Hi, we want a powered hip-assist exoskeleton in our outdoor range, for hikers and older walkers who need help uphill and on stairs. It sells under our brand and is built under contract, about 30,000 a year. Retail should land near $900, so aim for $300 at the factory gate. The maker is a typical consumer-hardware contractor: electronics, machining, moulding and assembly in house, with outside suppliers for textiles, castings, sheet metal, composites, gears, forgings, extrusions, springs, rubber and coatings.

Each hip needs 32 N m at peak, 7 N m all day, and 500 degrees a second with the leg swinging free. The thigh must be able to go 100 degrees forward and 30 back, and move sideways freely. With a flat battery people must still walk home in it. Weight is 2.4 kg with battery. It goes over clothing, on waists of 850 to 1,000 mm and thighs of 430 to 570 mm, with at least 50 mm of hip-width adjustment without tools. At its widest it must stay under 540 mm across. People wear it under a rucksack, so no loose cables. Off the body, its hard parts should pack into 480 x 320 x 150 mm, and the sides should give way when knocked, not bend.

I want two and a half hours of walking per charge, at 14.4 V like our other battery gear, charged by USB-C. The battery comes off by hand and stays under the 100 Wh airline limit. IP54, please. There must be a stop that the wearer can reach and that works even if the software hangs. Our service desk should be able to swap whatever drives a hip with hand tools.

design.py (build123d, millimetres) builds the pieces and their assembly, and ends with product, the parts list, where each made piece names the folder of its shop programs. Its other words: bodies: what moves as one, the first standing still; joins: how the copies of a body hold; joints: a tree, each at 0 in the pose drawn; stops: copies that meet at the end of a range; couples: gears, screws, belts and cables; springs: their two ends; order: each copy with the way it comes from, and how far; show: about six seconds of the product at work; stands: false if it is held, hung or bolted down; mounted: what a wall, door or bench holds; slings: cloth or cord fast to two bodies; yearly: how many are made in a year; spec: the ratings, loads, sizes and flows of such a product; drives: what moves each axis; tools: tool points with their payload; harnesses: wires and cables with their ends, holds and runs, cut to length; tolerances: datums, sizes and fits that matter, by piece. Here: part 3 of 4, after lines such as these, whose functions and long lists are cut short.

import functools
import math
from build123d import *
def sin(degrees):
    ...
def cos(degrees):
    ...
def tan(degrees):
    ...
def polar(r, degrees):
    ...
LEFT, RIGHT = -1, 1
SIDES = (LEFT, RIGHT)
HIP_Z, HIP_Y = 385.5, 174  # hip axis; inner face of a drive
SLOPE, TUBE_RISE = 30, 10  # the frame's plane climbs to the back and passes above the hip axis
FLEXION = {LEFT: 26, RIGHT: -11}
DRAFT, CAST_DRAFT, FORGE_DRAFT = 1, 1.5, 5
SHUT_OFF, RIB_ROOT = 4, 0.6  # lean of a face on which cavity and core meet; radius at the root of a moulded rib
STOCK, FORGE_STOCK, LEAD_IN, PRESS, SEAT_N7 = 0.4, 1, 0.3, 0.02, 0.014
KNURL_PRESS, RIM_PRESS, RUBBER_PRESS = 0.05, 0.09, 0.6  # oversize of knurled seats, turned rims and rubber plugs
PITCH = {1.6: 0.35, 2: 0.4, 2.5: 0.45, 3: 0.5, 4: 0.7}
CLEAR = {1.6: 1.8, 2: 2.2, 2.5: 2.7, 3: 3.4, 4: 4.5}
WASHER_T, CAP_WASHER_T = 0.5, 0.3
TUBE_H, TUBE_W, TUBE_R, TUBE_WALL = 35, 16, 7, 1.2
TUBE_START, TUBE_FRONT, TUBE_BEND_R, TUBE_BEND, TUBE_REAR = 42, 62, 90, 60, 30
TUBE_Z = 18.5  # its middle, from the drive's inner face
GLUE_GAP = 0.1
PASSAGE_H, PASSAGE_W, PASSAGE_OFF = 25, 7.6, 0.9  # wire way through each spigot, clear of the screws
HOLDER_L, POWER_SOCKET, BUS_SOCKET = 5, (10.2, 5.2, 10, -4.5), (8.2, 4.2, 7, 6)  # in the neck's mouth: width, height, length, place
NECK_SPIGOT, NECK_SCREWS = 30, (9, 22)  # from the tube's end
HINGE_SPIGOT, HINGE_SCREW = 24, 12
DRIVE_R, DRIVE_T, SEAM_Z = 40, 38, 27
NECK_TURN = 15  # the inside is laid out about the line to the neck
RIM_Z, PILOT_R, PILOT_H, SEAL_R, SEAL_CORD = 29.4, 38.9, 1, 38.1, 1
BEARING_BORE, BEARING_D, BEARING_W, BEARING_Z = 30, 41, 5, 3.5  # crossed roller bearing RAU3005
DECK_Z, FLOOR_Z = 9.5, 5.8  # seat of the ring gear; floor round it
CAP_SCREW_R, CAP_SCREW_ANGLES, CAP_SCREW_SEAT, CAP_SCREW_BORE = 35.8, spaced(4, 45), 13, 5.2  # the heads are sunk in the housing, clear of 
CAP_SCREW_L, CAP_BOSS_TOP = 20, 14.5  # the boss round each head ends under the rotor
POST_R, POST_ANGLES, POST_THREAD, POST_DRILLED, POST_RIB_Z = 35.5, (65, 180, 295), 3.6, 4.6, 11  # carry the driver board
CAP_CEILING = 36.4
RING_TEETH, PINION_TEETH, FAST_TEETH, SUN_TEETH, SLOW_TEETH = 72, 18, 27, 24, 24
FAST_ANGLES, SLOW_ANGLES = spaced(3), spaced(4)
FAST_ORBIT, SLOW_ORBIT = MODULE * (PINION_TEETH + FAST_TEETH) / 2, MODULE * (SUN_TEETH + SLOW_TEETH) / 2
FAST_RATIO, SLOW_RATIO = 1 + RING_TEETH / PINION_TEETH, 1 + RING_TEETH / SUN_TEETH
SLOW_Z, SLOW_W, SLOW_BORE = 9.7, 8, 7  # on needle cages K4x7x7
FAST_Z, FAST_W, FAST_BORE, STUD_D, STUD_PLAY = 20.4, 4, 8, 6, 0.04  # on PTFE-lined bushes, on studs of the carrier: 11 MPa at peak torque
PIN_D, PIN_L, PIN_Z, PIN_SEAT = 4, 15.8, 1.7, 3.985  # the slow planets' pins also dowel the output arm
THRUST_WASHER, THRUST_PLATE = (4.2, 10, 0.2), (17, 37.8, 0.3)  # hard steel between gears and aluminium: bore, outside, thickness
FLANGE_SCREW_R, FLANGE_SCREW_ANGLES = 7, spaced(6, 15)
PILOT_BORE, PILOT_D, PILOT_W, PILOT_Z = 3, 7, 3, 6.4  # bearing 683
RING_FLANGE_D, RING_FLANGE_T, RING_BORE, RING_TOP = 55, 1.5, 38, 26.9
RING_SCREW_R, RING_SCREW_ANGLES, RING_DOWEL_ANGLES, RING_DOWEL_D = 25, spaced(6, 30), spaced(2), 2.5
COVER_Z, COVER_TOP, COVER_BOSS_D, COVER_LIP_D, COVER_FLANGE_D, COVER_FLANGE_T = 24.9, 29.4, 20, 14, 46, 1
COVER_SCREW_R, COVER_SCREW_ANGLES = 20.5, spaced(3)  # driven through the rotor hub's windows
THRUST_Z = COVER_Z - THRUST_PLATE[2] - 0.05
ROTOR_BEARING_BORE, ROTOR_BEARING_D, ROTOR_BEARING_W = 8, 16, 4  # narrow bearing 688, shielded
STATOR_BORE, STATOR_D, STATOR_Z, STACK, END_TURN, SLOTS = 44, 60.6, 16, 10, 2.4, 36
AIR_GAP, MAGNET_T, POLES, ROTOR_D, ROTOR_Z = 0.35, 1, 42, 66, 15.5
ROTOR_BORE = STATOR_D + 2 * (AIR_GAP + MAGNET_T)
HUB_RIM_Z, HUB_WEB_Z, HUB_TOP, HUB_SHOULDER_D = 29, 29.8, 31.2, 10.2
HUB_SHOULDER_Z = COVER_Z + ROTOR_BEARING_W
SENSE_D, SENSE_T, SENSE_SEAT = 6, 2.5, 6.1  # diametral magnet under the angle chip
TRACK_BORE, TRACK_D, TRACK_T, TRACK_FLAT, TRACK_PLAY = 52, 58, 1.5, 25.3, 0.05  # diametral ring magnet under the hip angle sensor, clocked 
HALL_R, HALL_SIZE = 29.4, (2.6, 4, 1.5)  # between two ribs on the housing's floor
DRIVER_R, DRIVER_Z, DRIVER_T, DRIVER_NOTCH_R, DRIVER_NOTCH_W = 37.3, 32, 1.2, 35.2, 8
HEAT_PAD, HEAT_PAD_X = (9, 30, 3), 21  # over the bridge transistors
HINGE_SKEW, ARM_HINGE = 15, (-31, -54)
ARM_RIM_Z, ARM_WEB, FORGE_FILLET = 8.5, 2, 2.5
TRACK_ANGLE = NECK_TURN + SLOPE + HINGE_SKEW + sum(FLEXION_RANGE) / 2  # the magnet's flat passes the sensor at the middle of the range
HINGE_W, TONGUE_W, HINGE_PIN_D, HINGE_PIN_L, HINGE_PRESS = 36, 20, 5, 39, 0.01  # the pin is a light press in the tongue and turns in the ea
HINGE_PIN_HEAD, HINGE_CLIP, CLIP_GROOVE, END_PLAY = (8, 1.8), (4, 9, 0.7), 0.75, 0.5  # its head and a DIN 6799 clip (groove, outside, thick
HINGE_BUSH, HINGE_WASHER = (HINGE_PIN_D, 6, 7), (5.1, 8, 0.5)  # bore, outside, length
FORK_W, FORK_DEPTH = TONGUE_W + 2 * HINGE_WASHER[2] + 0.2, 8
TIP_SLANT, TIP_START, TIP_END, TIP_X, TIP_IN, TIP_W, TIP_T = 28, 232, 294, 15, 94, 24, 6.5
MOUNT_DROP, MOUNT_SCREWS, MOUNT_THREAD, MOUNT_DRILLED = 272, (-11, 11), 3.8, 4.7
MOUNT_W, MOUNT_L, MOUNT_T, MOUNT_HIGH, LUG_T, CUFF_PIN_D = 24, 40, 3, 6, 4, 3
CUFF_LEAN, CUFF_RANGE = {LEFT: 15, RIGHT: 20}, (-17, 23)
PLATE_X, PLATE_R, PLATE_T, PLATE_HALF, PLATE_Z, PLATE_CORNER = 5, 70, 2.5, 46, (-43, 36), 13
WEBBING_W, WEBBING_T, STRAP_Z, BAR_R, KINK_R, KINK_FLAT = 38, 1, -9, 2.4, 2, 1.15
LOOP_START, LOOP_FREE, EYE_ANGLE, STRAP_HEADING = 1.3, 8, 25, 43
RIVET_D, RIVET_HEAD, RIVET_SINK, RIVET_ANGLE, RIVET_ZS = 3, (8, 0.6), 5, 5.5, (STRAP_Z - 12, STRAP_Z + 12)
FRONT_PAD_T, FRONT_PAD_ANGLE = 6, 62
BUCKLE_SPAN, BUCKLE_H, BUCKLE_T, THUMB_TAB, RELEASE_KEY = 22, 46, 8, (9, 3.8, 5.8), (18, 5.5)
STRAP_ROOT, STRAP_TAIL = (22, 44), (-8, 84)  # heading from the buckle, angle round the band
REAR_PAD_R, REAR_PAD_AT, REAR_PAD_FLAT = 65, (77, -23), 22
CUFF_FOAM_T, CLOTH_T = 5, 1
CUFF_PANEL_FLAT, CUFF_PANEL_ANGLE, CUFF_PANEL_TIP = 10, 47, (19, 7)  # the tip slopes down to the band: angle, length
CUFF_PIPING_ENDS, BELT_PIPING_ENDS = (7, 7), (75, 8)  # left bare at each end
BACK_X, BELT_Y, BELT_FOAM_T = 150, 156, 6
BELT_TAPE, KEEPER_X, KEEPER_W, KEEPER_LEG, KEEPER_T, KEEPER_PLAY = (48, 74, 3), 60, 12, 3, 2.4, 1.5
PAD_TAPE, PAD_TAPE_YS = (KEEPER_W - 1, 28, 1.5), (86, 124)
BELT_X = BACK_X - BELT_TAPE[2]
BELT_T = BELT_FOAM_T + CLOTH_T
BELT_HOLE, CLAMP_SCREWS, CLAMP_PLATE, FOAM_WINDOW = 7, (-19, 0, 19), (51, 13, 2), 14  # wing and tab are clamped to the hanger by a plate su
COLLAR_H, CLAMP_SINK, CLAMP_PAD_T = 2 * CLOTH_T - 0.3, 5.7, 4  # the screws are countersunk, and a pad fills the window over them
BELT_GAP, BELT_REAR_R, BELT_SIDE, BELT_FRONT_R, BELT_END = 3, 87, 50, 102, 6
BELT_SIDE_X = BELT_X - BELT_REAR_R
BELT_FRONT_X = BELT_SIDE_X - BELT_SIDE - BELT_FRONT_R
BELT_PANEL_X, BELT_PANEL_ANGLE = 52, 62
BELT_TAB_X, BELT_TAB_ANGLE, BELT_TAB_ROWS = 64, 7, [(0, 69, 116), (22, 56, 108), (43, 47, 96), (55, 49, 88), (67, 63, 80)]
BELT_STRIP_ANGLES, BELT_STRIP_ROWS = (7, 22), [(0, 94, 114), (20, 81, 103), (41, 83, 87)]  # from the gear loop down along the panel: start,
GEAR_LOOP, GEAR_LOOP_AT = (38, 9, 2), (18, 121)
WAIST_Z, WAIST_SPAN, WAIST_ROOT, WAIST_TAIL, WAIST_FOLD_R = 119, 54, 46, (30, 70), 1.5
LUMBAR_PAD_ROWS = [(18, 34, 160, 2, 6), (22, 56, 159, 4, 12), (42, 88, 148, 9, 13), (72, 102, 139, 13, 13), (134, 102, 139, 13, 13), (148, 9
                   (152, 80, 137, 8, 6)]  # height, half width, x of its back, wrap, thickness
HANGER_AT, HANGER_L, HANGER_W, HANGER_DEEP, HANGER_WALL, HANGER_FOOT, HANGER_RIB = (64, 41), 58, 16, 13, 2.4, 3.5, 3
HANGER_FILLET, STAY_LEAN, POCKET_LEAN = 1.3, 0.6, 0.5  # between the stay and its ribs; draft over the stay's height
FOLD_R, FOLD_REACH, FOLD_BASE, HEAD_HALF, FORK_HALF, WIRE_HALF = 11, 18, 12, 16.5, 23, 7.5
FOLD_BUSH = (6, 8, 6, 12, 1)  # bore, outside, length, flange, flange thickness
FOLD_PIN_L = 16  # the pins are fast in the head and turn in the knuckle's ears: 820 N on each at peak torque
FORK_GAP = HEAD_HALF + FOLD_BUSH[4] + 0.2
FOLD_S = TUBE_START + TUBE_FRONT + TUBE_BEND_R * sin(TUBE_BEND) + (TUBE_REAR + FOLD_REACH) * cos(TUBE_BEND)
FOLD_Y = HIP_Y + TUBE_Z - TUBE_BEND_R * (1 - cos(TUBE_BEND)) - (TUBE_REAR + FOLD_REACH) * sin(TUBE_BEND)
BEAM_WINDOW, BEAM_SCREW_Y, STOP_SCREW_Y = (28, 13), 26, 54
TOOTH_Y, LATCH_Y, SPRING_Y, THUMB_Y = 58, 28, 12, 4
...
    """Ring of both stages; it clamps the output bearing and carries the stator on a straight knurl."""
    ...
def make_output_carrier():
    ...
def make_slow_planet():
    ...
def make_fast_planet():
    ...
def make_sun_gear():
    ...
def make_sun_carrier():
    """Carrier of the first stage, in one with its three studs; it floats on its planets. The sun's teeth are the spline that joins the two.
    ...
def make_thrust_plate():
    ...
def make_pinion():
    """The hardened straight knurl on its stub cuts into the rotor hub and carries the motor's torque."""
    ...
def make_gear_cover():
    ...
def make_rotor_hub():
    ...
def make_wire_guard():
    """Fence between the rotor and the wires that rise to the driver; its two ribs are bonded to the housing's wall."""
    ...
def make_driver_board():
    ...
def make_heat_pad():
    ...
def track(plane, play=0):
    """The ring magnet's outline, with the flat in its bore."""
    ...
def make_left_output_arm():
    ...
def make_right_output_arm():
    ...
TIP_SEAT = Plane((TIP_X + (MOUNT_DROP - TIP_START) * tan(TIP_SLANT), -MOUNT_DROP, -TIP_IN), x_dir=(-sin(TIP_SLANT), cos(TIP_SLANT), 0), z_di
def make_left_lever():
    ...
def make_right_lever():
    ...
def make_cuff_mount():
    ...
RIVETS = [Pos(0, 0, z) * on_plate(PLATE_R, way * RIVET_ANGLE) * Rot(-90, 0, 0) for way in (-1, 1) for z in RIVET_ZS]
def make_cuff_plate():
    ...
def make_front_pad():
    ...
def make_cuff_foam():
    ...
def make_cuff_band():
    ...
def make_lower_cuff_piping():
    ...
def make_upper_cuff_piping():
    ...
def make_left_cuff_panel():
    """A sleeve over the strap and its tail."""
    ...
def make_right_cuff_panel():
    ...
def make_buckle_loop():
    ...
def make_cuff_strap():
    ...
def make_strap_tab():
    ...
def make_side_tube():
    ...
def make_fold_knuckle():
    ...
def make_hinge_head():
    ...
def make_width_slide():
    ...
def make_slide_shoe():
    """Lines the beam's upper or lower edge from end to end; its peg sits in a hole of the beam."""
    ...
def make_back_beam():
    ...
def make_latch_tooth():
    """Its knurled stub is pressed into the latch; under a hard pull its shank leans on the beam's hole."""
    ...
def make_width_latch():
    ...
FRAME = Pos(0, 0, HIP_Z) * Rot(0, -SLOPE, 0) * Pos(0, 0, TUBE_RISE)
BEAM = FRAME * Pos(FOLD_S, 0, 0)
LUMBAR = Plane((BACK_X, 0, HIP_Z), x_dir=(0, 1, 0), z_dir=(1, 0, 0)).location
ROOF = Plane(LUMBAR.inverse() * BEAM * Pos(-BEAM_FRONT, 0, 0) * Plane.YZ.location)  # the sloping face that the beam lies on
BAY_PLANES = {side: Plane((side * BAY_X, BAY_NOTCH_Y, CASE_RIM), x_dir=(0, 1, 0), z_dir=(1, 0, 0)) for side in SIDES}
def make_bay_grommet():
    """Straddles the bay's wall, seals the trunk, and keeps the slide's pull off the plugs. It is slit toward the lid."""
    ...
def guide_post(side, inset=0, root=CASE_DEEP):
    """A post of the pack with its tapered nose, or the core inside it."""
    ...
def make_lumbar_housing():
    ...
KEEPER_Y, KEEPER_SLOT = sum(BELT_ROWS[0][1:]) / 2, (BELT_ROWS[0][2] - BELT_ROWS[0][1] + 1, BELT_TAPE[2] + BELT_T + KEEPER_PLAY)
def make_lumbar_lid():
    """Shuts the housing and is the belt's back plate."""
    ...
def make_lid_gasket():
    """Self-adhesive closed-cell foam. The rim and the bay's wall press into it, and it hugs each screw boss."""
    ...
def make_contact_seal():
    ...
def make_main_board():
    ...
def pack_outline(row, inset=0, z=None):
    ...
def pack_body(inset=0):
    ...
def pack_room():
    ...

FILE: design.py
def usb_port():
    with BuildPart() as part:
        extrude(oblong(level(PACK_SEAM), USB_PORT[0], 10, 1, (0, PACK_ROWS[0][2])), USB_PORT[1], taper=DRAFT)
    return part.part


PORT = Plane((0, PACK_ROWS[0][2], PACK_SEAM), x_dir=(-1, 0, 0), z_dir=(0, 1, 0))  # z points into the pack
PORT_FACE = Plane((0, 0, 0), x_dir=(1, 0, 0), z_dir=(0, PACK_ROWS[0][2] - PACK_ROWS[1][2], PACK_ROWS[1][0] - PACK_SEAM))  # the pack's sloping underside


def make_port_cover():
    """Plugs the charging port, with a barb behind the wall at each end; a fingernail lifts it by the longer end of its flange, and it hangs by its tether."""
    width, high = USB_PORT
    with BuildPart() as part:
        extrude(oblong(level(-1), width + RUBBER_PRESS, high + RUBBER_PRESS, 0.5, (0, high / 2)), 6)
        split(bisect_by=PORT_FACE)
        split(bisect_by=PORT_FACE.offset(PACK_WALL), keep=Keep.BOTTOM)
        extrude(oblong(PORT_FACE, width + 5, high + 2.4, 1.5, (1, high / 2)), -0.8)
        for way in (-1, 1):
            extrude(oblong(PORT_FACE.offset(PACK_WALL), 2, 3.6, 0.5, (way * (width / 2 - 0.3), high - 2.4)), 0.8, taper=25)
        x, y = TETHER_AT
        extrude(oblong(PORT_FACE, -x, 3, 0.5, (x / 2, y)), -0.8)
        with Locations(PORT_FACE.location * Pos(x, y)):
            Cylinder(TETHER_D, 0.8, align=(Align.CENTER, Align.CENTER, Align.MAX))
            Cylinder(TETHER_D / 2 + 0.1, PACK_WALL, align=(Align.CENTER, Align.CENTER, Align.MIN))
            with Locations((0, 0, PACK_WALL)):
                Cone(TETHER_D / 2 + 0.6, TETHER_D / 2 - 0.3, 1.6, align=(Align.CENTER, Align.CENTER, Align.MIN))
        extrude(oblong(level(PACK_WALL), *USB_NOSE, 0.5, (0, USB_Z - PACK_SEAM)), 4, mode=Mode.SUBTRACT)
    return part.part


def make_cell_pad():
    with BuildPart() as part:
        extrude(oblong(Plane.XY, *CELL_PAD[:2], 1), CELL_PAD[2])
    return part.part


def make_cell_ring():
    return make_ring(*CELL_RING, PAPER_T)


def make_cell_barrier():
    with BuildPart() as part:
        extrude(oblong(Plane.XY, *CELL_BARRIER, 1), PAPER_T)
    return part.part


def shell_moulding():
    (tip, root), back = CRADLE_T, PACK_ROWS[2][0]
    cradle = [(tip / 2, CELL_Z + 3), (root / 2, back - PACK_WALL, RIB_ROOT), (root + RIB_ROOT, back - PACK_WALL), (root + RIB_ROOT, back)]  # one half
    with BuildPart() as part:
        for x in CRADLE_XS:
            pad(Plane.XZ, [(x + way * half, z, *radius) for way in (1, -1) for half, z, *radius in cradle[::way]], -PACK_TOP)
        for y in CELL_YS:
            hole((-PACK_HALF, y, CELL_Z), (1, 0, 0), CELL_D + 0.06, 2 * PACK_HALF)
        add(pack_body(PACK_WALL / 2), mode=Mode.INTERSECT)
        add(pack_body() - pack_room())
        add(usb_port(), mode=Mode.SUBTRACT)
    return part.part

ANCHOR, *PIPES = (Plane(PORT.location * PORT_FACE.location * Pos(*at)) for at in (TETHER_AT, *[(-x, PIPE_UP) for x in PIPE_XS]))


def make_battery_shell():
    with BuildPart() as part:
        add(shell_moulding())
        hole(ANCHOR.origin, ANCHOR.z_dir, TETHER_D, 2 * PACK_WALL)
        for pipe in PIPES:
            hole(pipe.origin, pipe.z_dir, PIPE_D, 2 * PACK_WALL)
    return part.part


TONGUE_X, TONGUE_T, TONGUE_WINDOW = CATCH_X + 0.2, 2.6, (12, 12)
TONGUE_ROWS = [(CASE_DEEP, 26), (2, 18.6), (-1.5, 12)]  # z, width: the folded side tube passes over its nose


def tongue_window(side, reach=3):
    """The opening that a button of the housing snaps into; a fingertip reaches the button through it."""
    with BuildPart() as part:
        inside = Plane((side * TONGUE_X, CATCH_Y, CASE_RIM - CATCH_PLAY + TONGUE_WINDOW[0] / 2), x_dir=UP, z_dir=(side, 0, 0))
        loft([oblong(inside.offset(x), *(size + 2 * x * tan(DRAFT) for size in TONGUE_WINDOW), 1.5) for x in (0, reach)])
    return part.part


def make_battery_lid():
    """Welded into the shell; the pack hangs on its two posts, also when it is unlatched, and its stiff tongues guard the buttons."""
    with BuildPart() as part:
        extrude(pack_outline(PACK_ROWS[0], PACK_WALL + 0.1), BMS_Z - PACK_SEAM, taper=16)
        extrude(pack_outline(PACK_ROWS[0], PACK_WALL + 1.9, BMS_Z), PACK_SEAM - BMS_Z, taper=3, mode=Mode.SUBTRACT)
        extrude(pack_outline(PACK_ROWS[0]), -PACK_WALL, taper=DRAFT)
        for side in SIDES:
            loft([oblong(level(z), TONGUE_T - 2 * (CASE_DEEP - z) * tan(0.6), width, 0.4, (side * (TONGUE_X + TONGUE_T / 2), CATCH_Y)) for z, width in TONGUE_ROWS], ruled=True)
            add(tongue_window(side), mode=Mode.SUBTRACT)
            add(guide_post(side))
            add(guide_post(side, GUIDE_WALL, PACK_SEAM), mode=Mode.SUBTRACT)
        for x in BLADE_XS:
            extrude(oblong(level(CASE_DEEP), 2.8, 6.8, 1, (x, CONTACT_Y)), PACK_WALL, taper=20, mode=Mode.SUBTRACT)
    return part.part


def make_battery_board():
    half, high = BMS_SIZE[0] / 2, BMS_SIZE[1] / 2
    side = [(half - 6, -high), (half, 6 - high), (half, high)]
    with BuildPart() as part:
        pad(Plane.XY, side + [(-x, y) for x, y in reversed(side)], BMS_T, 1)
        for x in BLADE_XS:
            extrude(oblong(Plane.XY, 1.6, 5.6, 0.6, (x, CONTACT_Y - BMS_Y)), BMS_T, mode=Mode.SUBTRACT)
        for at in TAB_SLOTS:
            extrude(oblong(Plane.XY, *TAB_SLOT, 0.34, at), BMS_T, mode=Mode.SUBTRACT)
    return part.part


TAB_REACH = CELL_Z - BMS_Z + 0.6
TAB_OUTLINE = [(-TAB_NECK / 2, -TAB_REACH), (TAB_NECK / 2, -TAB_REACH), (TAB_NECK / 2, 2 - TAB_REACH), (TAB_W / 2, 4.5 - TAB_REACH), (TAB_W / 2, 4), (-TAB_W / 2, 4), (-TAB_W / 2, 4.5 - TAB_REACH),
               (-TAB_NECK / 2, 2 - TAB_REACH)]


def make_cell_tab():
    with BuildPart() as part:
        pad(Plane.XY, TAB_OUTLINE, TAB_T, 0.6)
    return part.part


# ---------------------------------------------------------------- belt
CLAMP_AT = [(HANGER_AT[0] + x, HANGER_AT[1]) for x in CLAMP_SCREWS]


def belt_holes(course):
    """Way round and height of the hanger's screws."""
    return [(course_length(course[:2]) + BELT_SIDE_X - x * cos(SLOPE) + y * sin(SLOPE), x * sin(SLOPE) + y * cos(SLOPE)) for x, y in CLAMP_AT]


TAB_HOLES = [(way + BELT_TAB_X - BELT_SIDE_X, z) for way, z in belt_holes([])]


def punched(layer, holes):
    with BuildPart() as part:
        add(band(*layer))
        for way, z in holes:
            place = course_at(layer[0], way) * Pos(0, -5, z)
            hole(place.position, place.y_axis.direction, BELT_HOLE, 10)
    return part.part


@functools.cache
def make_left_belt_wing():
    return punched(BELT_WING, belt_holes(BELT_WING[0]))


def make_right_belt_wing():
    return mirrored(make_left_belt_wing())


@functools.cache
def make_left_belt_foam():
    """The clamp plate lies sunk in its window."""
    way, z = belt_holes(BELT_FOAM[0])[1]
    place = course_at(BELT_FOAM[0], way) * Pos(0, 0, z) * Rot(0, SLOPE, 0)
    with BuildPart() as part:
        add(band(*BELT_FOAM))
        extrude(oblong(Plane(place * Plane.XZ.location), *CLAMP_PAD, FOAM_WINDOW), BELT_FOAM_T, both=True, mode=Mode.SUBTRACT)
    return part.part


def make_right_belt_foam():
    return mirrored(make_left_belt_foam())


def make_left_lower_piping():
    return piping(BELT_WING, -1, 1, BELT_PIPING_ENDS)


def make_right_lower_piping():
    return mirrored(make_left_lower_piping())


def make_left_upper_piping():
    return piping(BELT_WING, 1, 1, BELT_PIPING_ENDS)


def make_right_upper_piping():
    return mirrored(make_left_upper_piping())


def make_left_belt_panel():
    """Doubles the wing along the pull of the waist strap."""
    return band(*BELT_PANEL)


def make_right_belt_panel():
    return mirrored(make_left_belt_panel())


def make_left_belt_tab():
    """Doubles the wing under the hanger."""
    return punched(BELT_TAB, TAB_HOLES)


def make_right_belt_tab():
    return mirrored(make_left_belt_tab())


def make_left_belt_strip():
    return band(*BELT_STRIP)


def make_right_belt_strip():
    return mirrored(make_left_belt_strip())


def make_clamp_plate():
    """Its collars fill the holes in wing and tab, and seat on the hanger when the cloth is squeezed: 9 MPa on the holes' edges at peak torque."""
    length, width, thick = CLAMP_PLATE
    with BuildPart() as part:
        extrude(oblong(Plane.XY, length, width, width), -thick, taper=3)
        for x in CLAMP_SCREWS:
            boss((x, 0), BELT_HOLE - 0.2, COLLAR_H, 0)
        with Locations(*[Plane((x, 0, -thick), z_dir=DOWN) for x in CLAMP_SCREWS]):
            CounterSinkHole(CLEAR[3] / 2, CLAMP_SINK / 2, thick + COLLAR_H, 90)
    return part.part


CLAMP_PAD = (2 * CLAMP_SCREWS[-1] + FOAM_WINDOW, FOAM_WINDOW)


def make_clamp_pad():
    with BuildPart() as part:
        extrude(oblong(Plane.XY, *CLAMP_PAD, FOAM_WINDOW), CLAMP_PAD_T)
    return part.part


def make_gear_loop():
    with BuildPart() as part:
        extrude(oblong(Plane.XY, *GEAR_LOOP[:2], 1), GEAR_LOOP[2])
    return part.part


def make_waist_strap():
    return webbing(WAIST_STRAP)


def lumbar_pad_arcs():
    """Height, middle arc and thickness of each section."""
    rows = [row_at(LUMBAR_PAD_ROWS, z) for z in stations(LUMBAR_PAD_ROWS[0][0], LUMBAR_PAD_ROWS[-1][0], 26, crowd=0.9)]
    return [(z, [(back - t / 2 - wrap, -half), (back - t / 2, 0), (back - t / 2 - wrap, half)], t) for z, half, back, wrap, t in rows]


def make_lumbar_pad():
    with BuildPart() as part:
        for z, points, t in lumbar_pad_arcs():
            with BuildSketch(level(z)):
                SlotArc(Edge.make_three_point_arc(*points), t)
        loft()
    return part.part


HANGER_Z, FOOT_Z = BELT_Y + CLOTH_T - HIP_Y, TUBE_Z - TUBE_W / 2
HANGER_TOP, BAR_EDGE = HANGER_Z + HANGER_DEEP, HANGER_AT[1] - HANGER_W / 2
RIB_XS = [TUBE_START + sum(NECK_SCREWS) / 2 + k * (NECK_SCREWS[1] - NECK_SCREWS[0]) for k in (-1, 0, 1)]
FOOT_X, FOOT_HALF = (RIB_XS[0] - HANGER_RIB / 2, RIB_XS[-1] + HANGER_RIB / 2), TUBE_H / 2 - TUBE_R
STAY_UNDER = [(TUBE_RISE - FOOT_HALF, FOOT_Z - HANGER_FOOT), (TUBE_RISE + FOOT_HALF - 1.5, FOOT_Z - HANGER_FOOT, 2 * HANGER_FILLET), (BAR_EDGE - 0.5, HANGER_TOP - 2, 2 * HANGER_FILLET),
              (BAR_EDGE - 0.2, HANGER_Z)]
STAY_OVER = [(BAR_EDGE + 2, HANGER_Z), (BAR_EDGE + 4, HANGER_TOP - 0.5), (TUBE_RISE + FOOT_HALF, FOOT_Z), (TUBE_RISE - FOOT_HALF + 0.2, FOOT_Z)]
RIB_EDGE = [STAY_UNDER[0], (TUBE_RISE - FOOT_HALF + 1, FOOT_Z - 7), (TUBE_RISE + 2, FOOT_Z - 15), STAY_UNDER[-1]]


def hanger_bar(wall=0):
    """The bar's outside, or its hollow."""
    rows = ((HANGER_Z, wall), (HANGER_TOP - 2.5 - wall / 2, wall + 0.5), (HANGER_TOP - wall, wall / 2 + 3))
    with BuildPart() as part:
        loft([oblong(level(z), HANGER_L - 2 * inset, HANGER_W - 2 * inset, 6 - inset, HANGER_AT) for z, inset in rows], ruled=True)
    return part.part


def hanger_web(profile, x, half, lean):
    """A profile (y, z), so wide at the foot, whose sides lean out toward the belt."""
    with BuildPart() as part:
        pad(Plane.YZ.offset(x), profile, half + 1, both=True)
        pad(Plane.XZ, [(x + way * w, z) for way in (-1, 1) for w, z in ((half, FOOT_Z), (half + lean, HANGER_Z))[::way]], 60, both=True, mode=Mode.INTERSECT)
    return part.part


def hanger_pocket(x):
    """The room between two ribs, round a screw of the tube."""
    toe, floor = STAY_UNDER[0]
    with BuildPart() as part:
        add(hanger_web([(toe - 1, HANGER_Z), (toe - 1, floor), *STAY_UNDER[1:]], x, (RIB_XS[1] - RIB_XS[0] - HANGER_RIB) / 2, POCKET_LEAN))
        fillet([edge for edge in part.edges() if abs((edge @ 0.5).X - x) > 1 and (edge @ 0.5).Y > toe and (edge @ 0.5).Z > HANGER_Z + 1], HANGER_FILLET)
    return part.part


@functools.cache
def make_left_belt_hanger():
    """A hollow bar that the belt is clamped to, and a stay on three deep ribs down to the tube's screws. It passes 350 N at peak torque."""
    with BuildPart() as part:
        add(hanger_bar())
        add(hanger_web(RIB_EDGE + STAY_OVER, RIB_XS[1], FOOT_X[1] - RIB_XS[1], STAY_LEAN))
        for x in NECK_SCREWS:
            add(hanger_pocket(TUBE_START + x), mode=Mode.SUBTRACT)
        add(hanger_bar(HANGER_WALL), mode=Mode.SUBTRACT)
        for at in CLAMP_AT:
            extrude(oblong(level(HANGER_TOP - HANGER_WALL), 1.8, HANGER_W - 3, 0.4, at), HANGER_Z + 1 + HANGER_WALL - HANGER_TOP, taper=DRAFT)
            boss(at, CASE_BOSS + 0.4, HANGER_Z, HANGER_TOP - 1)
            boss(at, 2.3, HANGER_TOP - HANGER_WALL, HANGER_Z, 0.5, Mode.SUBTRACT)
        for x in NECK_SCREWS:
            hole((TUBE_START + x, TUBE_RISE, FOOT_Z), DOWN, CLEAR[3], HANGER_FOOT)
    return part.part


def make_right_belt_hanger():
    return mirrored(make_left_belt_hanger())


# ---------------------------------------------------------------- bought parts
def make_stator():
    with BuildPart() as part:
        with BuildSketch(level(STATOR_Z)):
            Circle(STATOR_D / 2)
            Circle(STATOR_D / 2 - 0.7, mode=Mode.SUBTRACT)
            with PolarLocations(STATOR_D / 2, SLOTS, 180 / SLOTS):
                Rectangle(3, 1.2, mode=Mode.SUBTRACT)
            with PolarLocations((STATOR_BORE + STATOR_D) / 4, SLOTS):
                Rectangle((STATOR_D - STATOR_BORE) / 2 - 0.6, 1.8)
            Circle(STATOR_BORE / 2 + 1.7)
            Circle(STATOR_BORE / 2, mode=Mode.SUBTRACT)
        extrude(amount=STACK)
        with BuildSketch(level(STATOR_Z - END_TURN)):
            with PolarLocations((STATOR_BORE + STATOR_D) / 4 + 0.5, SLOTS):
                Rectangle(5.2, 3.9)
        extrude(amount=STACK + 2 * END_TURN)
    return part.part


def make_rotor():
    with BuildPart() as part:
        sleeve(ROTOR_BORE, ROTOR_D, ROTOR_Z, HUB_TOP)
        with BuildSketch(level(STATOR_Z)):
            with PolarLocations(ROTOR_BORE / 2, POLES):
                Rectangle(2 * MAGNET_T, 3.8)
        extrude(amount=STACK)
    return part.part


def make_ring(bore, outside, width):
    with BuildPart() as part:
        sleeve(bore, outside, 0, width)
    return part.part


def make_bush(bore, outside, length, flange, flange_t):
    """Flanged plain bush; its flange stands on z = 0."""
    with BuildPart() as part:
        sleeve(bore + 0.04, flange, 0, flange_t)
        sleeve(bore + 0.04, outside + PRESS, flange_t - length, 0)
    return part.part


def make_pin(d, length):
    with BuildPart() as part:
        sleeve(0, d, 0, length)
        chamfer(part.edges().filter_by(GeomType.CIRCLE), d / 10)
    return part.part


CLIP_Z = HINGE_W + 2 * END_PLAY


def make_lever_pin():
    """Its head bears on z = 0."""
    with BuildPart() as part:
        sleeve(0, HINGE_PIN_D, 0, HINGE_PIN_L)
        sleeve(0, HINGE_PIN_HEAD[0], -HINGE_PIN_HEAD[1], 0)
        rims = part.edges().filter_by(GeomType.CIRCLE).sort_by(Axis.Z)
        chamfer([rims[0], rims[-1]], 0.5)
        sleeve(HINGE_CLIP[0], HINGE_CLIP[1], CLIP_Z, CLIP_Z + CLIP_GROOVE, Mode.SUBTRACT)
    return part.part


def make_lever_clip():
    """It is open toward +x."""
    groove, outside, thick = HINGE_CLIP
    with BuildPart() as part:
        sleeve(groove, outside, 0, thick)
        pad(Plane.XY, [(0, 0), polar(groove / 2, -57), polar(outside, -20), polar(outside, 20), polar(groove / 2, 57)], thick, mode=Mode.SUBTRACT)
    return part.part


def make_fold_pin():
    """ISO 8733: it is drawn out by its M4 thread."""
    with BuildPart() as part:
        add(make_pin(FOLD_BUSH[0], FOLD_PIN_L))
        hole((0, 0, FOLD_PIN_L), DOWN, 4 - PITCH[4], 10, point=True)
    return part.part


def make_loop_rivet():
    """Its flat head lies on the webbing; its hollow end is rolled into the plate's countersink, flush at z = 0."""
    (head, thick), grip, flare = RIVET_HEAD, PLATE_T + 1.8 * WEBBING_T, (RIVET_SINK - RIVET_D) / 2
    with BuildPart() as part:
        turned([(0, -grip - thick), (head / 2 - thick, -grip - thick), (head / 2, -grip), (RIVET_D / 2, -grip), (RIVET_D / 2, -flare), (RIVET_SINK / 2, 0), (RIVET_SINK / 2 - 0.6, 0),
                (RIVET_D / 2 - 0.5, -flare), (0, -2 * flare)])
    return part.part


def make_screw(d, length, head_d, head_h, crown_d):
    """The head stands on z = 0; a countersunk head has a negative height."""
    with BuildPart() as part:
        head = [(d / 2, head_h), (head_d / 2, 0), (0, 0)] if head_h < 0 else [(d / 2, 0), (head_d / 2, 0), (head_d / 2, head_h / 3), (crown_d / 2, head_h), (0, head_h)]
        turned([(0, -length), (0.4 * d, -length), (d / 2, 0.1 * d - length), *head])
        with BuildSketch(level(max(head_h, 0))):
            RegularPolygon(d / 3, 6, major_radius=False)
        extrude(amount=-0.6 * abs(head_h), mode=Mode.SUBTRACT)
    return part.part


def make_cap_seal():
    with BuildPart() as part:
        Torus(38 + SEAL_CORD / 2, SEAL_CORD / 2)
    return part.part


def make_hip_sensor():
    with BuildPart() as part:
        extrude(oblong(Plane.XY, *HALL_SIZE[:2], 0.3), HALL_SIZE[2])
    return part.part


def make_ring_magnet():
    with BuildPart() as part:
        extrude(track(Plane.XY), TRACK_T)
    return part.part


SOCKET_MOUTH = 1.5


def make_socket(width, high, length, x):
    with BuildPart() as part:
        extrude(oblong(level(SOCKET_MOUTH), width, high, 0.6, (x, 0)), -length)
    return part.part


def make_cell():
    """Its plus cap is at the top."""
    with BuildPart() as part:
        sleeve(0, CELL_D, 0, CELL_L - PAPER_T)
        sleeve(0, CELL_CAP_D, 0, CELL_L)
    return part.part


def make_belt_tape():
    """Punched for the head of a lid screw."""
    with BuildPart() as part:
        extrude(oblong(Plane.XY, *BELT_TAPE[:2], 2, (BELT_GAP + BELT_TAPE[0] / 2, KEEPER_Y)), BELT_TAPE[2] / 2, both=True)
        hole((*CASE_SCREWS[-1], -BELT_TAPE[2]), UP, BELT_HOLE, 2 * BELT_TAPE[2])
    return part.part


def make_pad_tape():
    with BuildPart() as part:
        extrude(oblong(Plane.XY, *PAD_TAPE[:2], 2), -PAD_TAPE[2])
    return part.part


def make_light_pipe():
    """Set in clear adhesive, which also seals its hole. Its head bears on z = 0."""
    with BuildPart() as part:
        head, high = PIPE_HEAD[0] / 2, PIPE_HEAD[1]
        turned([(0, -high), (head - high, -high), (head, 0), ((PIPE_D - GLUE_GAP) / 2, 0), ((PIPE_D - GLUE_GAP) / 2, PACK_WALL - 0.1), (PIPE_D / 2 - LEAD_IN, PACK_WALL + 0.2), (0, PACK_WALL + 0.2)])
    return part.part


def make_battery_plug():
    with BuildPart() as part:
        extrude(oblong(level(MAIN_Z), *CONTACT_SIZE, 0.6), CASE_DEEP - MAIN_Z - 0.1)
        for x in BLADE_XS:
            extrude(oblong(level(MAIN_Z), 0.8, 4.6, 0.2, (x, 0)), BMS_Z + BMS_T + 4 - MAIN_Z)
    return part.part


def make_battery_socket():
    with BuildPart() as part:
        extrude(oblong(level(BMS_Z + BMS_T), *CONTACT_SIZE, 0.6), SOCKET_H)
        for x in BLADE_XS:
            extrude(oblong(level(BMS_Z + BMS_T), 0.8, 5.2, 0.2, (x, 0)), 4.5, mode=Mode.SUBTRACT)
    return part.part


def buckle_end(x, toward, length):
    """One end of a buckle: the round bar for the webbing, between two cheeks that run toward the middle."""
    with Locations((x, 0, 0)):
        Cylinder(BAR_R, BUCKLE_H - 2)
    for way in (-1, 1):
        extrude(oblong(level(way * BUCKLE_H / 2), length + 3.5, BUCKLE_T, 3, (x + toward * (length - 3.5) / 2, 0)), -way * (BUCKLE_H - WEBBING_W - 1) / 2)


def make_ladder_lock():
    """Its thumb tab lies over the strap's tail; lifted, it lets the strap out."""
    with BuildPart() as part:
        buckle_end(0, 1, BUCKLE_SPAN)
        buckle_end(BUCKLE_SPAN, -1, BUCKLE_SPAN)
        for x in (BUCKLE_SPAN / 3, 2 * BUCKLE_SPAN / 3 + 1):
            extrude(oblong(Plane.XY, 4.5, BUCKLE_T - 1, 1.5, (x, 0)), BUCKLE_H / 2 - 1, both=True)
        with BuildPart() as tab:
            face, (length, under, top) = Plane(Pos(BUCKLE_SPAN, 0) * Rot(0, 0, STRAP_TAIL[0] - STRAP_HEADING) * Rot(-90, 0, 0)), THUMB_TAB
            pad(face, [(x, way * half) for way in (-1, 1) for x, half in ((-1, BUCKLE_H / 2), (2, BUCKLE_H / 2), (length, BUCKLE_H / 2 - 7))[::-way]], top, 1)
            extrude(oblong(face, 3 * length, WEBBING_W + 1, 1), under, mode=Mode.SUBTRACT)
            for y in (-10, 0, 10):
                extrude(oblong(face, 4, 7.5, 1, (length / 2, y)), top, mode=Mode.SUBTRACT)
    return part.part


def buckle_prongs(span, play=0, mode=Mode.ADD):
    extrude(oblong(Plane.XZ, span - 12 + 2 * play, WEBBING_W - 6 + 2 * play, 2, (span / 2 + 1, 0)), 2 + play, both=True, mode=mode)


def release_key(play=0, mode=Mode.ADD):
    """The button on the face of a cuff buckle."""
    face = Plane((BUCKLE_SPAN / 2 - 1.5, 0, 0), x_dir=UP, z_dir=(0, 1, 0))
    extrude(oblong(face, *(size + 2 * play for size in RELEASE_KEY), RELEASE_KEY[1]), BUCKLE_T / 2 + 1.3, mode=mode)


def make_buckle_socket(span, key=False):
    with BuildPart() as part:
        buckle_end(0, 1, 8)
        extrude(oblong(Plane.YZ.offset(4.5), BUCKLE_T + 1, BUCKLE_H + 0.4, 3), span - 12.5)
        buckle_prongs(span, 0.05, Mode.SUBTRACT)
        if key:
            release_key(0.2, Mode.SUBTRACT)
        else:
            for way in (-1, 1):
                hole((span / 2 - 1, -BUCKLE_T, way * (BUCKLE_H / 2 + span / 12)), (0, 1, 0), span / 2, 2 * BUCKLE_T)
    return part.part


def make_buckle_tongue(span, key=False):
    with BuildPart() as part:
        buckle_end(span, -1, 7.5)
        extrude(oblong(Plane.YZ.offset(span - 8), BUCKLE_T + 1, BUCKLE_H + 0.4, 3), 3.5)
        buckle_prongs(span)
        if key:
            release_key()
    return part.part


# ---------------------------------------------------------------- places
OVER = Rot(180, 0, 0)


def hip(side, turn):
    """On the hip axis at a drive's inner face, z outward."""
    return Pos(0, side * HIP_Y, HIP_Z) * Rot(0, turn, 0) * Rot(-side * 90, 0, 0)


def around(r, angles, z):
    return [Pos(*polar(r, a), z) for a in angles]


def rolling(orbit, angle, teeth, z):
    """A planet that has rolled round the ring to this angle."""
    return Pos(*polar(orbit, angle), z) * Rot(0, 0, angle * (1 - RING_TEETH / teeth))


def handed(side, v):
    return Vector(v.X, -side * v.Y, v.Z)


DRIVE = {s: hip(s, -SLOPE) for s in SIDES}
CORE = {s: hip(s, -SLOPE - NECK_TURN) for s in SIDES}
ARM = {s: hip(s, FLEXION[s] + HINGE_SKEW) for s in SIDES}
CARRIER_TURN = {s: s * (FLEXION[s] + HINGE_SKEW + SLOPE + NECK_TURN) + 90 * (s == RIGHT) for s in SIDES}
SUN_TURN = {s: 180 / SUN_TEETH + SLOW_RATIO * CARRIER_TURN[s] for s in SIDES}
CARRIER = {s: CORE[s] * Rot(0, 0, CARRIER_TURN[s]) for s in SIDES}
SUN = {s: CORE[s] * Rot(0, 0, SUN_TURN[s]) for s in SIDES}
ROTOR = {s: CORE[s] * Rot(0, 0, FAST_RATIO * SUN_TURN[s]) for s in SIDES}
SLOW = {s: [CORE[s] * rolling(SLOW_ORBIT, CARRIER_TURN[s] + a, SLOW_TEETH, SLOW_Z) for a in SLOW_ANGLES] for s in SIDES}
FAST = {s: [CORE[s] * rolling(FAST_ORBIT, SUN_TURN[s] + a, FAST_TEETH, FAST_Z) for a in FAST_ANGLES] for s in SIDES}
BUTTON = {s: CORE[s] * KEY_FACE.location for s in SIDES}
LEVER = {s: ARM[s] * Pos(handed(s, Vector(*ARM_HINGE, ARM_RIM_Z))) for s in SIDES}
LEVER_PIN = {s: LEVER[s] * Rot(0, 90, 0) * Pos(0, 0, -CLIP_Z / 2) for s in SIDES}
SEAT = {s: LEVER[s] * Plane(*(handed(s, v) for v in (TIP_SEAT.origin, TIP_SEAT.x_dir, TIP_SEAT.z_dir))).location for s in SIDES}
CUFF = {s: Pos((SEAT[s] * Pos(0, 0, MOUNT_HIGH)).position) * Rot(0, FLEXION[s] + HINGE_SKEW - TIP_SLANT + CUFF_LEAN[s], 0) for s in SIDES}
REAR_PAD = {s: CUFF[s] * Pos(REAR_PAD_AT[0], 0, REAR_PAD_AT[1]) for s in SIDES}
REAR_BAND = {s: REAR_PAD[s] * Pos(-REAR_PAD_FLAT, -CUFF_BAND[0][1][1]) for s in SIDES}
FLIP = {LEFT: OVER, RIGHT: Location()}
STRAP = {(s, w): CUFF[s] * Pos(0, 0, STRAP_Z) * FLIP[w] for s in SIDES for w in SIDES}
STRAP_START, TAB_START = (Pos(REAR_PAD_AT[0], 0) * Rot(0, 0, 180 - angle) * Pos(-2, -BAND_R - WEBBING_T / 2) for _, angle in (STRAP_ROOT, STRAP_TAIL))
TUBE = {s: FRAME * FLIP[-s] * Pos(TUBE_START, -HIP_Y - TUBE_Z) for s in SIDES}
HEAD = {s: FRAME * FLIP[-s] * Pos(FOLD_S, -FOLD_Y) * Rot(0, 0, 90) for s in SIDES}
KNUCKLE = {s: HEAD[s] * Rot(0, 0, 90 + TUBE_BEND) * OVER for s in SIDES}
GROMMETS = {s: [place * HINGE_END.offset(HINGE_SPIGOT).location * Pos(0, PASSAGE_OFF) for place in (HEAD[s], KNUCKLE[s])] for s in SIDES}
HOLDER = {s: DRIVE[s] * Pos(0, -(s + 1) * TUBE_RISE) * NECK.offset(NECK_SPIGOT).location * Pos(0, PASSAGE_OFF) * Rot(0, 0, 180) for s in SIDES}
LATCH = {s: BEAM * FLIP[s] * Pos(LATCH_X, LATCH_Y) * Plane.YZ.location for s in SIDES}
MAIN = LUMBAR * Pos(0, MAIN_Y, MAIN_Z) * Rot(0, 180, 0)
BELT = Pos(0, 0, HIP_Z)
WING = {s: BELT * Pos(BELT_X - CLOTH_T / 2, s * BELT_GAP) * Rot(0, 0, s * 90) for s in SIDES}
WAIST = BELT * Pos(0, 0, WAIST_Z)
WAIST_BUCKLE = WAIST * Pos(BELT_FRONT_X - WEBBING_T / 2 - WRAP_R, -WAIST_SPAN / 2) * Rot(0, 0, 90)
WAIST_START = Pos(BELT_SIDE_X - BELT_SIDE, BELT_FRONT_R - BELT_Y) * Rot(0, 0, WAIST_ROOT - 90) * Pos(WAIST_STRAP[0], -WAIST_STRAP[1][1]) * Rot(0, 0, 180)
CELLS = [LUMBAR * Pos(x, y, CELL_Z) * Plane.YZ.location for y in CELL_YS for x in (-CELL_GAP - CELL_L, CELL_GAP)]
PLUS_ENDS = [place * (OVER if k < 2 else Pos(0, 0, CELL_L)) for k, place in enumerate(CELLS)]
CLAMP = {s: DRIVE[s] * Pos(handed(s, Vector(*HANGER_AT, HANGER_Z - COLLAR_H))) for s in SIDES}
STRIP = {s: BELT * Pos(BELT_SIDE_X - BELT_SIDE, s * (BELT_Y - BELT_FRONT_R)) * Rot(0, 0, 180 + s * BELT_STRIP_ANGLES[0]) * Pos(0, -s * BELT_STRIP[0][1][1]) for s in SIDES}
NECK_SEATS = [TUBE[s] * Pos(x, TUBE_W / 2 + HANGER_FOOT) * Rot(-90, 0, 0) for s in SIDES for x in NECK_SCREWS]
TO_BEAM = LUMBAR * ROOF.offset(-ROOF_SEAT - WASHER_T).location
BAY = {s: LUMBAR * BAY_PLANES[-s].location for s in SIDES}  # each trunk starts at the far side

if __name__ == "__main__":
    ring_gear, output_carrier, slow_planet, fast_planet = make_ring_gear(), make_output_carrier(), make_slow_planet(), make_fast_planet()
    sun_carrier, pinion, gear_cover, rotor_hub, stator, rotor = make_sun_carrier(), make_pinion(), make_gear_cover(), make_rotor_hub(), make_stator(), make_rotor()
    wire_guard, driver_board, heat_pad, hip_sensor, cap_seal = make_wire_guard(), make_driver_board(), make_heat_pad(), make_hip_sensor(), make_cap_seal()
    side_tube, fold_knuckle, hinge_head, width_slide, width_latch = make_side_tube(), make_fold_knuckle(), make_hinge_head(), make_width_slide(), make_width_latch()
    cuff_mount, cuff_plate, front_pad, cuff_foam, cuff_band = make_cuff_mount(), make_cuff_plate(), make_front_pad(), make_cuff_foam(), make_cuff_band()
    left_cuff_panel, right_cuff_panel, buckle_loop, cuff_strap = make_left_cuff_panel(), make_right_cuff_panel(), make_buckle_loop(), make_cuff_strap()
    ladder_lock, cuff_socket, cuff_tongue = make_ladder_lock(), make_buckle_socket(BUCKLE_SPAN, key=True), make_buckle_tongue(BUCKLE_SPAN, key=True)
    waist_strap, gear_loop, cell_tab, grommet, bay_grommet = make_waist_strap(), make_gear_loop(), make_cell_tab(), make_grommet(), make_bay_grommet()
    sun_gear, thrust_plate, ring_magnet, socket_holder, slide_shoe, latch_tooth = make_sun_gear(), make_thrust_plate(), make_ring_magnet(), make_socket_holder(), make_slide_shoe(), make_latch_tooth()
    cell, cell_ring, clamp_plate, belt_tape, power_socket, bus_socket = make_cell(), make_cell_ring(), make_clamp_plate(), make_belt_tape(), make_socket(*POWER_SOCKET), make_socket(*BUS_SOCKET)
    clamp_pad, pad_tape, loop_rivet, strap_tab, light_pipe = make_clamp_pad(), make_pad_tape(), make_loop_rivet(), make_strap_tab(), make_light_pipe()
    lower_cuff_piping, upper_cuff_piping, cap, button = make_lower_cuff_piping(), make_upper_cuff_piping(), make_cap(), make_button()
    ring, pin, bush, screw = (functools.cache(make) for make in (make_ring, make_pin, make_bush, make_screw))
    fold_pin, lever_pin, lever_clip, lever_bush = make_fold_pin(), make_lever_pin(), make_lever_clip(), make_ring(HINGE_BUSH[0] + 0.04, HINGE_BUSH[1] + PRESS, HINGE_BUSH[2])
    race = (BEARING_BORE + BEARING_D) / 2

    assembly = Compound(children=[
        BEAM * make_back_beam(),  # Back beam-1
        *[HEAD[s] * hinge_head for s in SIDES],  # Hinge head
        *[BEAM * FLIP[s] * slide_shoe for s in SIDES],  # Slide shoe
        LUMBAR * make_lumbar_housing(),  # Lumbar housing-1
        LUMBAR * make_lumbar_lid(),  # Lumbar lid-1
        LUMBAR * Pos(0, 0, WALL) * make_lid_gasket(),  # Lid gasket-1
        *[BAY[s] * bay_grommet for s in SIDES],  # Bay grommet
        LUMBAR * Pos(0, CONTACT_Y, CASE_DEEP - CONTACT_SEAT) * make_contact_seal(),  # Contact seal-1
        *[TO_BEAM * Pos(s * BEAM_SCREW_Y, 0) * OVER * screw(3, 8, 5.7, 1.65, 2.3) for s in SIDES],  # Beam screw
        *[TO_BEAM * Pos(s * BEAM_SCREW_Y, 0) * ring(3.2, 7, WASHER_T) for s in SIDES],  # Beam washer
        *[TO_BEAM * Pos(s * STOP_SCREW_Y, 0) * OVER * screw(3, 10, 5.7, 1.65, 2.3) for s in SIDES],  # Stop screw
        *[TO_BEAM * Pos(s * STOP_SCREW_Y, 0) * ring(3.2, 7, WASHER_T) for s in SIDES],  # Stop washer
        *[LUMBAR * Pos(*at) * OVER * screw(2.9, 9.5, 5.5, 2.4, 3.6) for at in CASE_SCREWS],  # Lid screw
        MAIN * make_main_board(),  # Main board-1
        *[MAIN * Pos(*at, MAIN_T) * screw(2.2, 6.5, 4.2, 1.8, 2.8) for at in MAIN_HOLES],  # Board screw
        LUMBAR * Pos(0, CONTACT_Y) * make_battery_plug(),  # Battery plug-1
        LUMBAR * make_battery_shell(),  # Battery shell-1
        *[LUMBAR * pipe.location * light_pipe for pipe in PIPES],  # Light pipe
        LUMBAR * make_battery_lid(),  # Battery lid-1
        LUMBAR * Pos(0, BMS_Y, BMS_Z) * make_battery_board(),  # Battery board-1
        LUMBAR * Pos(0, CONTACT_Y) * make_battery_socket(),  # Battery socket-1
        LUMBAR * Pos(0, CONTACT_Y, BMS_Z + BMS_T + SOCKET_H) * make_cell_pad(),  # Cell pad-1
        LUMBAR * PORT.location * make_port_cover(),  # Port cover-1
        *[place * Pos(0, 0, -CELL_L) * cell for place in PLUS_ENDS],  # Cell
        *[place * Pos(0, 0, -PAPER_T) * cell_ring for place in PLUS_ENDS],  # Cell ring
        LUMBAR * Pos(0, CONTACT_Y + PAPER_T / 2, CELL_Z - 2) * Rot(90, 0, 0) * make_cell_barrier(),  # Cell barrier-1
        *[place * Pos(0, 0, z) * cell_tab for place in CELLS for z in (-TAB_T, CELL_L)],  # Cell tab
        *[BEAM * FLIP[s] * width_slide for s in SIDES],  # Width slide
        *[LATCH[s] * width_latch for s in SIDES],  # Width latch
        *[LATCH[s] * Pos(TOOTH_Y - LATCH_Y, 0) * latch_tooth for s in SIDES],  # Latch tooth
        *[LATCH[s] * Pos(0, 8) * Rot(90, 0, 0) * pin(LATCH_PIN_D, 16) for s in SIDES],  # Latch pin
        *[LATCH[s] * Pos(SPRING_Y - LATCH_Y, 0, LATCH_UNDER - SPRING_FITTED) * ring(SPRING_D - 2 * SPRING_WIRE, SPRING_D, SPRING_FITTED) for s in SIDES],  # Latch spring
        *[HEAD[s] * Pos(FOLD_REACH + HINGE_SCREW, TUBE_W / 2) * Rot(90, 0, 0) * pin(3, 5) for s in SIDES],  # Slide pin
        *[HEAD[s] * FLIP[w] * Pos(0, 0, FORK_GAP) * OVER * bush(*FOLD_BUSH) for s in SIDES for w in SIDES],  # Fold bush
        *[HEAD[s] * FLIP[w] * Pos(0, 0, FORK_HALF - FOLD_PIN_L) * fold_pin for s in SIDES for w in SIDES],  # Fold pin
        *[KNUCKLE[s] * fold_knuckle for s in SIDES],  # Fold knuckle
        *[KNUCKLE[s] * Pos(FOLD_REACH + HINGE_SCREW, TUBE_W / 2) * Rot(-90, 0, 0) * screw(3, 5, 5.7, 1.65, 2.3) for s in SIDES],  # Knuckle screw
        *[TUBE[s] * side_tube for s in SIDES],  # Side tube
        *[place * grommet for s in SIDES for place in GROMMETS[s]],  # Grommet
        *[HOLDER[s] * socket_holder for s in SIDES],  # Socket holder
        *[HOLDER[s] * power_socket for s in SIDES],  # Power socket
        *[HOLDER[s] * bus_socket for s in SIDES],  # Bus socket
        DRIVE[LEFT] * make_left_housing(),  # Left housing-1
        DRIVE[RIGHT] * make_right_housing(),  # Right housing-1
        *[CORE[s] * cap for s in SIDES],  # Cap
        *[BUTTON[s] * button for s in SIDES],  # Button
        *[CORE[s] * Pos(0, 0, SEAM_Z + PILOT_H + SEAL_CORD / 2) * cap_seal for s in SIDES],  # Cap seal
        *[CORE[s] * at * OVER * screw(2, CAP_SCREW_L, 3.8, 2, 3.6) for s in SIDES for at in around(CAP_SCREW_R, CAP_SCREW_ANGLES, CAP_SCREW_SEAT - CAP_WASHER_T)],  # Cap screw
        *[CORE[s] * at * ring(2.2, 5, CAP_WASHER_T) for s in SIDES for at in around(CAP_SCREW_R, CAP_SCREW_ANGLES, CAP_SCREW_SEAT - CAP_WASHER_T)],  # Cap washer
        *[CORE[s] * Pos(HEAT_PAD_X, 0, CAP_CEILING - HEAT_PAD[2]) * heat_pad for s in SIDES],  # Heat pad
        *[CORE[s] * Pos(0, 0, DRIVER_Z) * driver_board for s in SIDES],  # Driver board
        *[CORE[s] * at * screw(1.6, 4, 3.2, 1.3, 2) for s in SIDES for at in around(POST_R, POST_ANGLES, DRIVER_Z + DRIVER_T)],  # Driver screw
        *[CORE[s] * wire_guard for s in SIDES],  # Wire guard
        *[CORE[s] * Pos(HALL_R, 0, FLOOR_Z) * hip_sensor for s in SIDES],  # Hip sensor
        *[CORE[s] * Pos(0, 0, BEARING_Z) * ring(race + 0.3, BEARING_D, BEARING_W) for s in SIDES],  # Output bearing outer
        *[CORE[s] * Pos(0, 0, BEARING_Z) * ring(BEARING_BORE, race, BEARING_W) for s in SIDES],  # Output bearing inner
        *[CORE[s] * ring_gear for s in SIDES],  # Ring gear
        *[CORE[s] * at * screw(2.5, 6, 4.7, 1.4, 1.9) for s in SIDES for at in around(RING_SCREW_R, RING_SCREW_ANGLES, DECK_Z + RING_FLANGE_T)],  # Ring screw
        *[CORE[s] * at * pin(RING_DOWEL_D, 6) for s in SIDES for at in around(RING_SCREW_R, RING_DOWEL_ANGLES, DECK_Z + RING_FLANGE_T - 6)],  # Ring dowel
        *[CORE[s] * stator for s in SIDES],  # Stator
        *[CORE[s] * gear_cover for s in SIDES],  # Gear cover
        *[CORE[s] * at * screw(1.6, 4, 3.2, 1.3, 2) for s in SIDES for at in around(COVER_SCREW_R, COVER_SCREW_ANGLES, RING_TOP + COVER_FLANGE_T)],  # Cover screw
        *[CORE[s] * Pos(0, 0, THRUST_Z) * thrust_plate for s in SIDES],  # Thrust plate
        *[CORE[s] * Pos(0, 0, COVER_Z) * ring(10.9, ROTOR_BEARING_D, ROTOR_BEARING_W) for s in SIDES],  # Rotor bearing outer
        *[CORE[s] * Pos(0, 0, COVER_Z) * ring(ROTOR_BEARING_BORE, 10.6, ROTOR_BEARING_W) for s in SIDES],  # Rotor bearing inner
        *[CORE[s] * Pos(0, 0, PILOT_Z) * ring(4.6, PILOT_D, PILOT_W) for s in SIDES],  # Pilot bearing outer
        *[CORE[s] * Pos(0, 0, PILOT_Z) * ring(PILOT_BORE, 4.3, PILOT_W) for s in SIDES],  # Pilot bearing inner
        *[ROTOR[s] * rotor for s in SIDES],  # Rotor
        *[CORE[s] * rotor_hub for s in SIDES],  # Rotor hub
        *[ROTOR[s] * pinion for s in SIDES],  # Pinion
        *[ROTOR[s] * Pos(0, 0, HUB_SHOULDER_Z) * ring(0, SENSE_D, SENSE_T) for s in SIDES],  # Encoder magnet
        *[SUN[s] * sun_carrier for s in SIDES],  # Sun carrier
        *[SUN[s] * Pos(0, 0, SLOW_Z) * sun_gear for s in SIDES],  # Sun gear
        *[place * ring(STUD_D + 0.02, FAST_BORE + PRESS, FAST_W) for s in SIDES for place in FAST[s]],  # Planet bush
        *[place * fast_planet for s in SIDES for place in FAST[s]],  # Fast planet
        *[CARRIER[s] * output_carrier for s in SIDES],  # Output carrier
        *[place * Pos(0, 0, PIN_Z - SLOW_Z) * pin(PIN_D, PIN_L) for s in SIDES for place in SLOW[s]],  # Slow pin
        *[place * Pos(0, 0, DECK_Z - SLOW_Z) * ring(*THRUST_WASHER) for s in SIDES for place in (*SLOW[s], CORE[s] * Pos(0, 0, SLOW_Z))],  # Thrust washer
        *[place * Pos(0, 0, 0.5) * ring(PIN_D + 0.03, SLOW_BORE, 7) for s in SIDES for place in SLOW[s]],  # Needle cage
        *[place * slow_planet for s in SIDES for place in SLOW[s]],  # Slow planet
        ARM[LEFT] * make_left_output_arm(),  # Left output arm-1
        ARM[RIGHT] * make_right_output_arm(),  # Right output arm-1
        *[ARM[s] * Pos(0, 0, ARM_WEB) * Rot(0, 0, -s * TRACK_ANGLE) * ring_magnet for s in SIDES],  # Ring magnet
        *[CARRIER[s] * at * OVER * screw(2.5, 8, 5.6, -1.55, 0) for s in SIDES for at in around(FLANGE_SCREW_R, FLANGE_SCREW_ANGLES, 0.04)],  # Flange screw
        *[LEVER_PIN[s] * lever_pin for s in SIDES],  # Lever pin
        *[LEVER_PIN[s] * Pos(0, 0, CLIP_Z) * lever_clip for s in SIDES],  # Lever clip
        *[LEVER[s] * Rot(0, w * 90, 0) * Pos(0, 0, FORK_W / 2) * lever_bush for s in SIDES for w in SIDES],  # Lever bush
        *[LEVER[s] * Rot(0, w * 90, 0) * Pos(0, 0, TONGUE_W / 2 + 0.05) * ring(*HINGE_WASHER) for s in SIDES for w in SIDES],  # Lever washer
        LEVER[LEFT] * make_left_lever(),  # Left lever-1
        LEVER[RIGHT] * make_right_lever(),  # Right lever-1
        *[SEAT[s] * cuff_mount for s in SIDES],  # Cuff mount
        *[SEAT[s] * Pos(x, 0, MOUNT_T) * screw(3, 6, 5.7, 1.65, 2.3) for s in SIDES for x in MOUNT_SCREWS],  # Mount screw
        *[CUFF[s] * Pos(0, 15) * Rot(90, 0, 0) * pin(CUFF_PIN_D, 30) for s in SIDES],  # Cuff pin
        *[CUFF[s] * cuff_plate for s in SIDES],  # Cuff plate
        *[CUFF[s] * Pos(PLATE_X + PLATE_R, 0) * Rot(0, 0, FRONT_PAD_ANGLE / 2) * Pos(-FRONT_PAD_R, -1) * Rot(0, 0, 90) * front_pad for s in SIDES],  # Front pad
        *[REAR_PAD[s] * Pos(-REAR_PAD_FLAT, -CUFF_FOAM[0][1][1]) * cuff_foam for s in SIDES],  # Cuff foam
        *[REAR_BAND[s] * lower_cuff_piping for s in SIDES],  # Lower cuff piping
        *[REAR_BAND[s] * upper_cuff_piping for s in SIDES],  # Upper cuff piping
        *[REAR_BAND[s] * cuff_band for s in SIDES],  # Cuff band
        *[REAR_PAD[s] * Pos(-CUFF_PANEL_FLAT, -CUFF_PANEL[0][1][1]) * left_cuff_panel for s in SIDES],  # Left cuff panel
        *[REAR_PAD[s] * Pos(-CUFF_PANEL_FLAT, CUFF_PANEL[0][1][1]) * right_cuff_panel for s in SIDES],  # Right cuff panel
        *[place * LOOP_AT * buckle_loop for place in STRAP.values()],  # Buckle loop
        *[CUFF[s] * place * loop_rivet for s in SIDES for place in RIVETS],  # Loop rivet
        *[place * STRAP_START * cuff_strap for place in STRAP.values()],  # Cuff strap
        *[place * TAB_START * strap_tab for place in STRAP.values()],  # Strap tab
        *[STRAP[s, s] * BUCKLE_AT * ladder_lock for s in SIDES],  # Ladder lock
        *[STRAP[s, -s] * BUCKLE_AT * cuff_socket for s in SIDES],  # Cuff buckle socket
        *[STRAP[s, -s] * BUCKLE_AT * cuff_tongue for s in SIDES],  # Cuff buckle tongue
        DRIVE[LEFT] * make_left_belt_hanger(),  # Left belt hanger-1
        DRIVE[RIGHT] * make_right_belt_hanger(),  # Right belt hanger-1
        *[place * Pos(0, 0, WASHER_T) * screw(3, 10, 5.7, 1.65, 2.3) for place in NECK_SEATS],  # Neck screw
        *[place * ring(3.2, 7, WASHER_T) for place in NECK_SEATS],  # Neck washer
        *[CLAMP[s] * clamp_plate for s in SIDES],  # Clamp plate
        *[CLAMP[s] * Pos(x, 0, (CLAMP_SINK - 5.5) / 2 - CLAMP_PLATE[2]) * OVER * screw(2.9, 13, 5.5, -1.3, 0) for s in SIDES for x in CLAMP_SCREWS],  # Belt screw
        *[CLAMP[s] * Pos(0, 0, -CLAMP_PLATE[2] - CLAMP_PAD_T) * clamp_pad for s in SIDES],  # Clamp pad
        *[LUMBAR * Pos(0, 0, -BELT_TAPE[2] / 2) * Rot(0, 90 - 90 * s, 0) * belt_tape for s in SIDES],  # Belt tape
        WING[LEFT] * make_left_belt_wing(),  # Left belt wing-1
        WING[RIGHT] * make_right_belt_wing(),  # Right belt wing-1
        Pos(-BELT_T / 2, 0) * WING[LEFT] * make_left_belt_foam(),  # Left belt foam-1
        Pos(-BELT_T / 2, 0) * WING[RIGHT] * make_right_belt_foam(),  # Right belt foam-1
        WING[LEFT] * make_left_lower_piping(),  # Left lower piping-1
        WING[RIGHT] * make_right_lower_piping(),  # Right lower piping-1
        WING[LEFT] * make_left_upper_piping(),  # Left upper piping-1
        WING[RIGHT] * make_right_upper_piping(),  # Right upper piping-1
        BELT * Pos(BELT_PANEL_X, -BELT_Y - CLOTH_T / 2) * Rot(0, 0, 180) * make_left_belt_panel(),  # Left belt panel-1
        BELT * Pos(BELT_PANEL_X, BELT_Y + CLOTH_T / 2) * Rot(0, 0, 180) * make_right_belt_panel(),  # Right belt panel-1
        BELT * Pos(BELT_TAB_X, -BELT_Y - CLOTH_T / 2) * Rot(0, 0, 180) * make_left_belt_tab(),  # Left belt tab-1
        BELT * Pos(BELT_TAB_X, BELT_Y + CLOTH_T / 2) * Rot(0, 0, 180) * make_right_belt_tab(),  # Right belt tab-1
        STRIP[LEFT] * make_left_belt_strip(),  # Left belt strip-1
        STRIP[RIGHT] * make_right_belt_strip(),  # Right belt strip-1
        *[BELT * Pos(GEAR_LOOP_AT[0], s * BELT_Y, GEAR_LOOP_AT[1]) * Rot(0, -SLOPE, 0) * Rot(-s * 90, 0, 0) * gear_loop for s in SIDES],  # Gear loop
